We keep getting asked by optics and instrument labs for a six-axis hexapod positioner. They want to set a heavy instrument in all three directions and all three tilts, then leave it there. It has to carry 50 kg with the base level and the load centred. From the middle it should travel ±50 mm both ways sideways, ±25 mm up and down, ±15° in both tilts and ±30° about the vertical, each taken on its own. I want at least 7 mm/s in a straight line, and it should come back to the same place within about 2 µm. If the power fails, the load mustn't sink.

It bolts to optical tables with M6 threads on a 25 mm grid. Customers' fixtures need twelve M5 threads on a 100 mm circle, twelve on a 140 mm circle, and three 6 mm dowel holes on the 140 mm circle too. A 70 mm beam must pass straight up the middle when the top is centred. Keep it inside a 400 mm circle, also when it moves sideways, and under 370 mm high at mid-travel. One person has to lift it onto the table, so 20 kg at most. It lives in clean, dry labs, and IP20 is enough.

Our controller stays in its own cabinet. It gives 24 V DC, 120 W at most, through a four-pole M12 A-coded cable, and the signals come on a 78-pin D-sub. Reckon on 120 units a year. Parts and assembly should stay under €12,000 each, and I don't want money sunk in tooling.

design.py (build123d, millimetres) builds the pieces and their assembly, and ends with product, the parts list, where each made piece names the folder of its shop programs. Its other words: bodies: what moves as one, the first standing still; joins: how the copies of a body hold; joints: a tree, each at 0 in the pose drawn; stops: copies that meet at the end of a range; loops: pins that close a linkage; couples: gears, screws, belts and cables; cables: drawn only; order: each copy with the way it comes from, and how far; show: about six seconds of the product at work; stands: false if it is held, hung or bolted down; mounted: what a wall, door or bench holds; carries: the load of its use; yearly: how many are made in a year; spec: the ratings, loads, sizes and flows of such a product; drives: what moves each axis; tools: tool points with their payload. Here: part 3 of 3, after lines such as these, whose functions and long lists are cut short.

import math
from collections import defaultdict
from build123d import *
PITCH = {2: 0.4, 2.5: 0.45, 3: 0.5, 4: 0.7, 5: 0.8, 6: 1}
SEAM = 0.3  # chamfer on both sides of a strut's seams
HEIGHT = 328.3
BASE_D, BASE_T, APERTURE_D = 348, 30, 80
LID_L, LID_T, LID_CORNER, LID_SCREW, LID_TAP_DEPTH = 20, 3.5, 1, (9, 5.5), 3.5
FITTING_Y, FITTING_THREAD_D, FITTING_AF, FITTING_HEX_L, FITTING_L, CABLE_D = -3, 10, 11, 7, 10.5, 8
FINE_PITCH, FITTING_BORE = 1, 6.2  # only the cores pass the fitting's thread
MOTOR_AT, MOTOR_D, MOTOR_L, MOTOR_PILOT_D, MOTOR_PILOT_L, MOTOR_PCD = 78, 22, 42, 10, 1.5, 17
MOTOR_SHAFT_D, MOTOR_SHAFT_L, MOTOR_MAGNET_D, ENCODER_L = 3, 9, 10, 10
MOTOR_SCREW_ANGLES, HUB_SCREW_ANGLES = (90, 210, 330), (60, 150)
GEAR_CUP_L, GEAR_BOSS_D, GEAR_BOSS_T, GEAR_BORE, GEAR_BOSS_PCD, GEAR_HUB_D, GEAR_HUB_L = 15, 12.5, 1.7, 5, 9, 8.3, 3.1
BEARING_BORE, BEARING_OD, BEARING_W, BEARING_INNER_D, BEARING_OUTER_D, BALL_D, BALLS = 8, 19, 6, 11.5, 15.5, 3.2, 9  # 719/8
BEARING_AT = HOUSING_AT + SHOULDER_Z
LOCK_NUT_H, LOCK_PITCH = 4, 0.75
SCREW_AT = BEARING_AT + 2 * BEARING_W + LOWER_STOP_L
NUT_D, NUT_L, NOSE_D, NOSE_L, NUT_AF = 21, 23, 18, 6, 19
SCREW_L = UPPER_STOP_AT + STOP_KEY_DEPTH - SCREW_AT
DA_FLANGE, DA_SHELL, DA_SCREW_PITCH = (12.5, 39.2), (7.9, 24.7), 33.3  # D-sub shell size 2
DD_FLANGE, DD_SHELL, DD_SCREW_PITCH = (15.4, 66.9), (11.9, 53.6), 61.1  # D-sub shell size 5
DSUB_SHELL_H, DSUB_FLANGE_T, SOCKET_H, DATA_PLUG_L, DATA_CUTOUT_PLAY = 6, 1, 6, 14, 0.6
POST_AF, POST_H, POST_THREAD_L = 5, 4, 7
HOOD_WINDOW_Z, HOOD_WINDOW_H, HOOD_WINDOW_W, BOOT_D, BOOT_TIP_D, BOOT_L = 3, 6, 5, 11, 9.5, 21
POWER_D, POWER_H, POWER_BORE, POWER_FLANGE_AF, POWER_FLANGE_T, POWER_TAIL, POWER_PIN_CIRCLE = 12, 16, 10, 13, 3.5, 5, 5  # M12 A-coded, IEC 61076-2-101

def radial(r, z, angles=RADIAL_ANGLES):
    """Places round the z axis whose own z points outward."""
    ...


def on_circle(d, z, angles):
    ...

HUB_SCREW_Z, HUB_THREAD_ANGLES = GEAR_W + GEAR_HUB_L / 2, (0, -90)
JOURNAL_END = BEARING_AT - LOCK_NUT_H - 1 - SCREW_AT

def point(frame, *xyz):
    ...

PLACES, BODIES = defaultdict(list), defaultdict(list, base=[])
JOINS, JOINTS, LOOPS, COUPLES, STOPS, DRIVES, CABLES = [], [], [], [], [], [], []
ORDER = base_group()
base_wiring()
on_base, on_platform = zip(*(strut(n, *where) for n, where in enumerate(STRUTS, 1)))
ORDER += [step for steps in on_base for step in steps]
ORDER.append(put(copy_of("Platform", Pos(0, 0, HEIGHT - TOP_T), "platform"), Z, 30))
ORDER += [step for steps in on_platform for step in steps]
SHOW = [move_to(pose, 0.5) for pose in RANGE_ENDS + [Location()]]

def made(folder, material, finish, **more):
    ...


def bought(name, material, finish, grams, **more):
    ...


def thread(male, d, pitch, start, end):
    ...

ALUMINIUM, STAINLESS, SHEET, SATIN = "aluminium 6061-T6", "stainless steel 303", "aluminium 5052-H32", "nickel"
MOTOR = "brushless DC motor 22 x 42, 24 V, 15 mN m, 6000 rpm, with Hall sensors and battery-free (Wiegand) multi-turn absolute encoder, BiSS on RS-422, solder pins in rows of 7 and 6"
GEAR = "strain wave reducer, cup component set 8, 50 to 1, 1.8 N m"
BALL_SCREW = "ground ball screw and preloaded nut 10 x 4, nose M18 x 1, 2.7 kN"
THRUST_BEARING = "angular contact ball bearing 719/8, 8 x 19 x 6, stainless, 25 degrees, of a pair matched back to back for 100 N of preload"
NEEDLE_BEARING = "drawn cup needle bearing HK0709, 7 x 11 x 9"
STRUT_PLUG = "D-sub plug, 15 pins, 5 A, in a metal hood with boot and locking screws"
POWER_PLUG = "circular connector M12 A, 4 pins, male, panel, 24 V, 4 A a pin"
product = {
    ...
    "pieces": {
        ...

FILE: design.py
        "Joint pin": made("joint_pin", "bearing steel 100Cr6", "ground steel"),
        "Pin cap": made("pin_cap", STAINLESS, "stainless steel"),
        "Yoke": made("yoke", STAINLESS, SATIN),
        "Foot": made("foot", STAINLESS, SATIN),
        "Cable cover": made("cable_cover", STAINLESS, SATIN),
        "Lower tube": made("lower_tube", STAINLESS, SATIN),
        "Motor adapter": made("motor_adapter", STAINLESS, "stainless steel"),
        "Clamp ring": made("clamp_ring", "stainless steel 304", "stainless steel"),
        "Coupling": made("coupling", STAINLESS, "stainless steel"),
        "Bearing housing": made("bearing_housing", STAINLESS, "stainless steel"),
        "Bearing cap": made("bearing_cap", STAINLESS, "stainless steel"),
        "Lower stop ring": made("lower_stop_ring", STAINLESS, "stainless steel"),
        "Upper stop ring": made("upper_stop_ring", STAINLESS, "stainless steel"),
        "Ram": made("ram", STAINLESS, SATIN),
        "Collar": made("collar", STAINLESS, SATIN, inside="black paint"),
        "Sleeve": made("sleeve", ALUMINIUM, SATIN),
        "Guide bush": made("guide_bush", "acetal (POM)", "black plastic"),
        "Flag ring": made("flag_ring", "acetal (POM)", "black plastic"),
        "Liner": made("liner", ALUMINIUM, "aluminium"),
        "Switch board": made("switch_board", "FR4", "green"),
        "Junction board": made("junction_board", "FR4", "green"),
        "Amplifier board": made("amplifier_board", "FR4", "green"),
        "Adapter board": made("adapter_board", "FR4", "green"),
        "Motor stator": bought(MOTOR, "stainless steel", "stainless steel", 75, threads=[thread(False, 2, PITCH[2], p.position, point(p, 0, 0, -4)) for p in on_circle(MOTOR_PCD, 0, MOTOR_SCREW_ANGLES)]),
        "Motor rotor": bought(MOTOR, "steel", "bright steel", 19),
        "Encoder": bought(MOTOR, "pbt", "black plastic", 8),
        "Circular spline": bought(GEAR, "cast iron", "grey steel", 13),
        "Flexspline": bought(GEAR, "alloy steel", "bright steel", 5.1, flexible=True),
        "Wave generator": bought(GEAR, "bearing steel", "bright steel", 7.8, threads=[thread(False, 2, PITCH[2], point(p, 0, 0, MOTOR_SHAFT_D / 2), point(p, 0, 0, GEAR_HUB_D / 2)) for p in radial(0, HUB_SCREW_Z, HUB_THREAD_ANGLES)]),
        "Ball screw": bought(BALL_SCREW, "bearing steel", "bright steel", 58, threads=[thread(True, BEARING_BORE, LOCK_PITCH, (0, 0, JOURNAL_END), (0, 0, BEARING_AT + 1 - SCREW_AT)), thread(False, 4, PITCH[4], (0, 0, SCREW_L), (0, 0, SCREW_L - 8))]),
        "Ball nut": bought(BALL_SCREW, "bearing steel", "grey steel", 52, threads=[thread(True, NOSE_D, FINE_PITCH, (0, 0, NUT_L), (0, 0, NUT_L + NOSE_L))]),
        "Thrust bearing outer ring": bought(THRUST_BEARING, "bearing steel", "bright steel", 3.9),
        "Thrust bearing inner ring": bought(THRUST_BEARING, "bearing steel", "bright steel", 3.4),
        "Needle bearing cup": bought(NEEDLE_BEARING, "case-hardened sheet steel", "bright steel", 1.43),
        "Needle bearing needles": bought(NEEDLE_BEARING, "bearing steel 100Cr6 needles in a steel cage", "bright steel", 1.17),
        "Buffer": bought("buffer washer 10.2 x 15 x 2, polyurethane, 90 Shore A", "polyurethane rubber", "black rubber", 0.23),
        "Thrust washer": bought("shim ring 7 x 13 x 0.3, hardened steel, DIN 988", "spring steel", "blackened steel", 0.22),
        "Cable fitting": bought("crimp flange M10 x 1, bore 6.2, with hexagon ferrule for shielded cable of 8 mm", "brass", "chrome", 5, threads=[thread(True, FITTING_THREAD_D, FINE_PITCH, (0, 0, 0), (0, 0, SEAM - LID_T))]),
        "Lead socket": bought("keyed wire-to-board socket JST SHD SM20B-SRDS, 20 pins, 1 A a pin, side entry", "pa66", "beige plastic", 0.35),
        "Lead plug": bought("keyed wire-to-board plug JST SHD SHDR-20V-S, 20 crimp contacts, 1 A a contact", "pbt", "white plastic", 0.3),
        "Strut plug": bought(STRUT_PLUG, "zinc", SATIN, 42),
        "Plug boot": bought(STRUT_PLUG, "rubber", "black rubber", 1),
        "Plug screw": bought(STRUT_PLUG, "steel", "blackened steel", 1, threads=[thread(True, 3, PITCH[3], (0, 0, -HOOD_WINDOW_Z + 1), (0, 0, -HOOD_WINDOW_Z - 2.5))]),
        "Strut socket": bought("D-sub socket, 15 pins, 5 A, upright, for boards, with M3 rivets", "steel", "tin", 8, threads=[thread(False, 3, PITCH[3], (0, y, 0), (0, y, 0.5 - SOCKET_H)) for y in (-DA_SCREW_PITCH / 2, DA_SCREW_PITCH / 2)]),
        "Jack post": bought("D-sub jack post M3, 4 high", "brass", "nickel", 0.8, threads=[thread(True, 3, PITCH[3], (0, 0, 0), (0, 0, -POST_THREAD_L)), thread(False, 3, PITCH[3], (0, 0, POST_H), (0, 0, 0.8))]),
        "Data plug": bought("high-density D-sub plug, 78 pins, angled, for boards, with M3 rivets", "steel", "tin", 30, threads=[thread(False, 3, PITCH[3], (x, 0, 0), (x, 0, 0.5 - SOCKET_H)) for x in (-DD_SCREW_PITCH / 2, DD_SCREW_PITCH / 2)]),
        "Power plug": bought(POWER_PLUG, "brass", "chrome", 8, threads=[thread(True, POWER_D, FINE_PITCH, (0, 0, 0), (0, 0, -POWER_TAIL))]),
        "Power plug insert": bought(POWER_PLUG, "pa66", "black plastic", 2),
        "Lock nut": {"bought": "ISO4035 M8x0.75"},
        "Board screw M2x3": {"bought": "ISO7045 M2x3"},
        **{f"{kind} {size}": {"bought": f"{standard} {size}", "finish": "stainless steel"} for kind, standard, sizes in (
            ("Cap screw", "ISO4762", ("M2x5", "M2x6", "M2x8", "M2x25", "M2.5x8", "M3x8", "M4x16")), ("Button screw", "ISO7380", ("M3x6", "M3x8", "M4x8")),
            ("Sunk screw", "ISO10642", ("M2.5x5", "M2.5x8")), ("Set screw", "ISO4026", ("M2x3", "M3x5"))) for size in sizes},
    },
    "bodies": dict(BODIES),
    "joins": JOINS,
    "joints": JOINTS,
    "loops": LOOPS,
    "couples": COUPLES,
    "stops": STOPS,
    "drives": DRIVES,
    "tools": [{"on": "Platform-1", "at": [0, 0, HEIGHT], "payload_kg": 50}],
    # Rails: 24 V, 5 A from the controller's supply, through the M12 power plug and a self-resetting 5 A fuse on the adapter board. 5 V, 0.6 A from a converter
    #   on each amplifier board, for encoders, Hall sensors and switches. 5 V, 0.05 A on the adapter board, for the ID chip. There is no cell: the encoders
    #   count turns without power. Each harness takes 1.7 A at peak on contacts of 3 A.
    # Motors 1 to 6, 24 V, 0.5 A rated and 0.8 A at peak: one DRV8313 three-phase bridge (2.5 A) and its controller each, two on each amplifier board; the phases
    #   and the Hall lines go through the strut's socket, plug, 15-core cable and lead plug to the junction board on the encoder's pins. The command comes
    #   from the data plug by the harnesses as a pulse width on an RS-422 pair, which a TVS array clamps at the amplifier's header; 50 % is standstill, and
    #   without pulses the bridge is off.
    # Encoders: clock and data are two twisted RS-422 pairs, through the strut cable, the amplifier board, the harness and the adapter board to the data plug.
    # Limit and reference switches: three light sensors with Schmitt triggers on each switch board; their flat lead plugs into the junction board. A line is
    #   high while its sensor sees the liner, so a dead or dirty sensor or an open lead reads as a limit. That shuts off the strut's driver in that
    #   direction, and is reported at the data plug. The zero is stored in the encoder; the reference switch only checks it.
    # No brake and no fan: without power the gears' friction holds the load. The stop button is on the controller, and breaks the 24 V ahead of the power plug.
    # No mains inside, and no earth in the cables: the user earths the base at its M4 hole, and the platform at one of its threads.
    "cables": CABLES,
    # All threads of the struts and joints, the lock nuts and the nuts' noses too, get medium threadlocker. The pin caps' screws take 0.5 N m, the bearing
    #   caps' 0.3 N m, the feet's 0.15 N m and the lock nuts 2 N m. Before its screws are drawn tight, each pin cap is pushed against its thrust washer, which takes up the end play.
    "order": ORDER,
    "show": SHOW,
    "carries": [{"on": ["Platform-1"], "newtons": 490}],
    "stands": False,
    "mounted": ["Base-1"],
    "spec": {"size": [BASE_D, None, HEIGHT], "grams": 17000, "volts": 24, "watts": 120, "ip": 20},
}
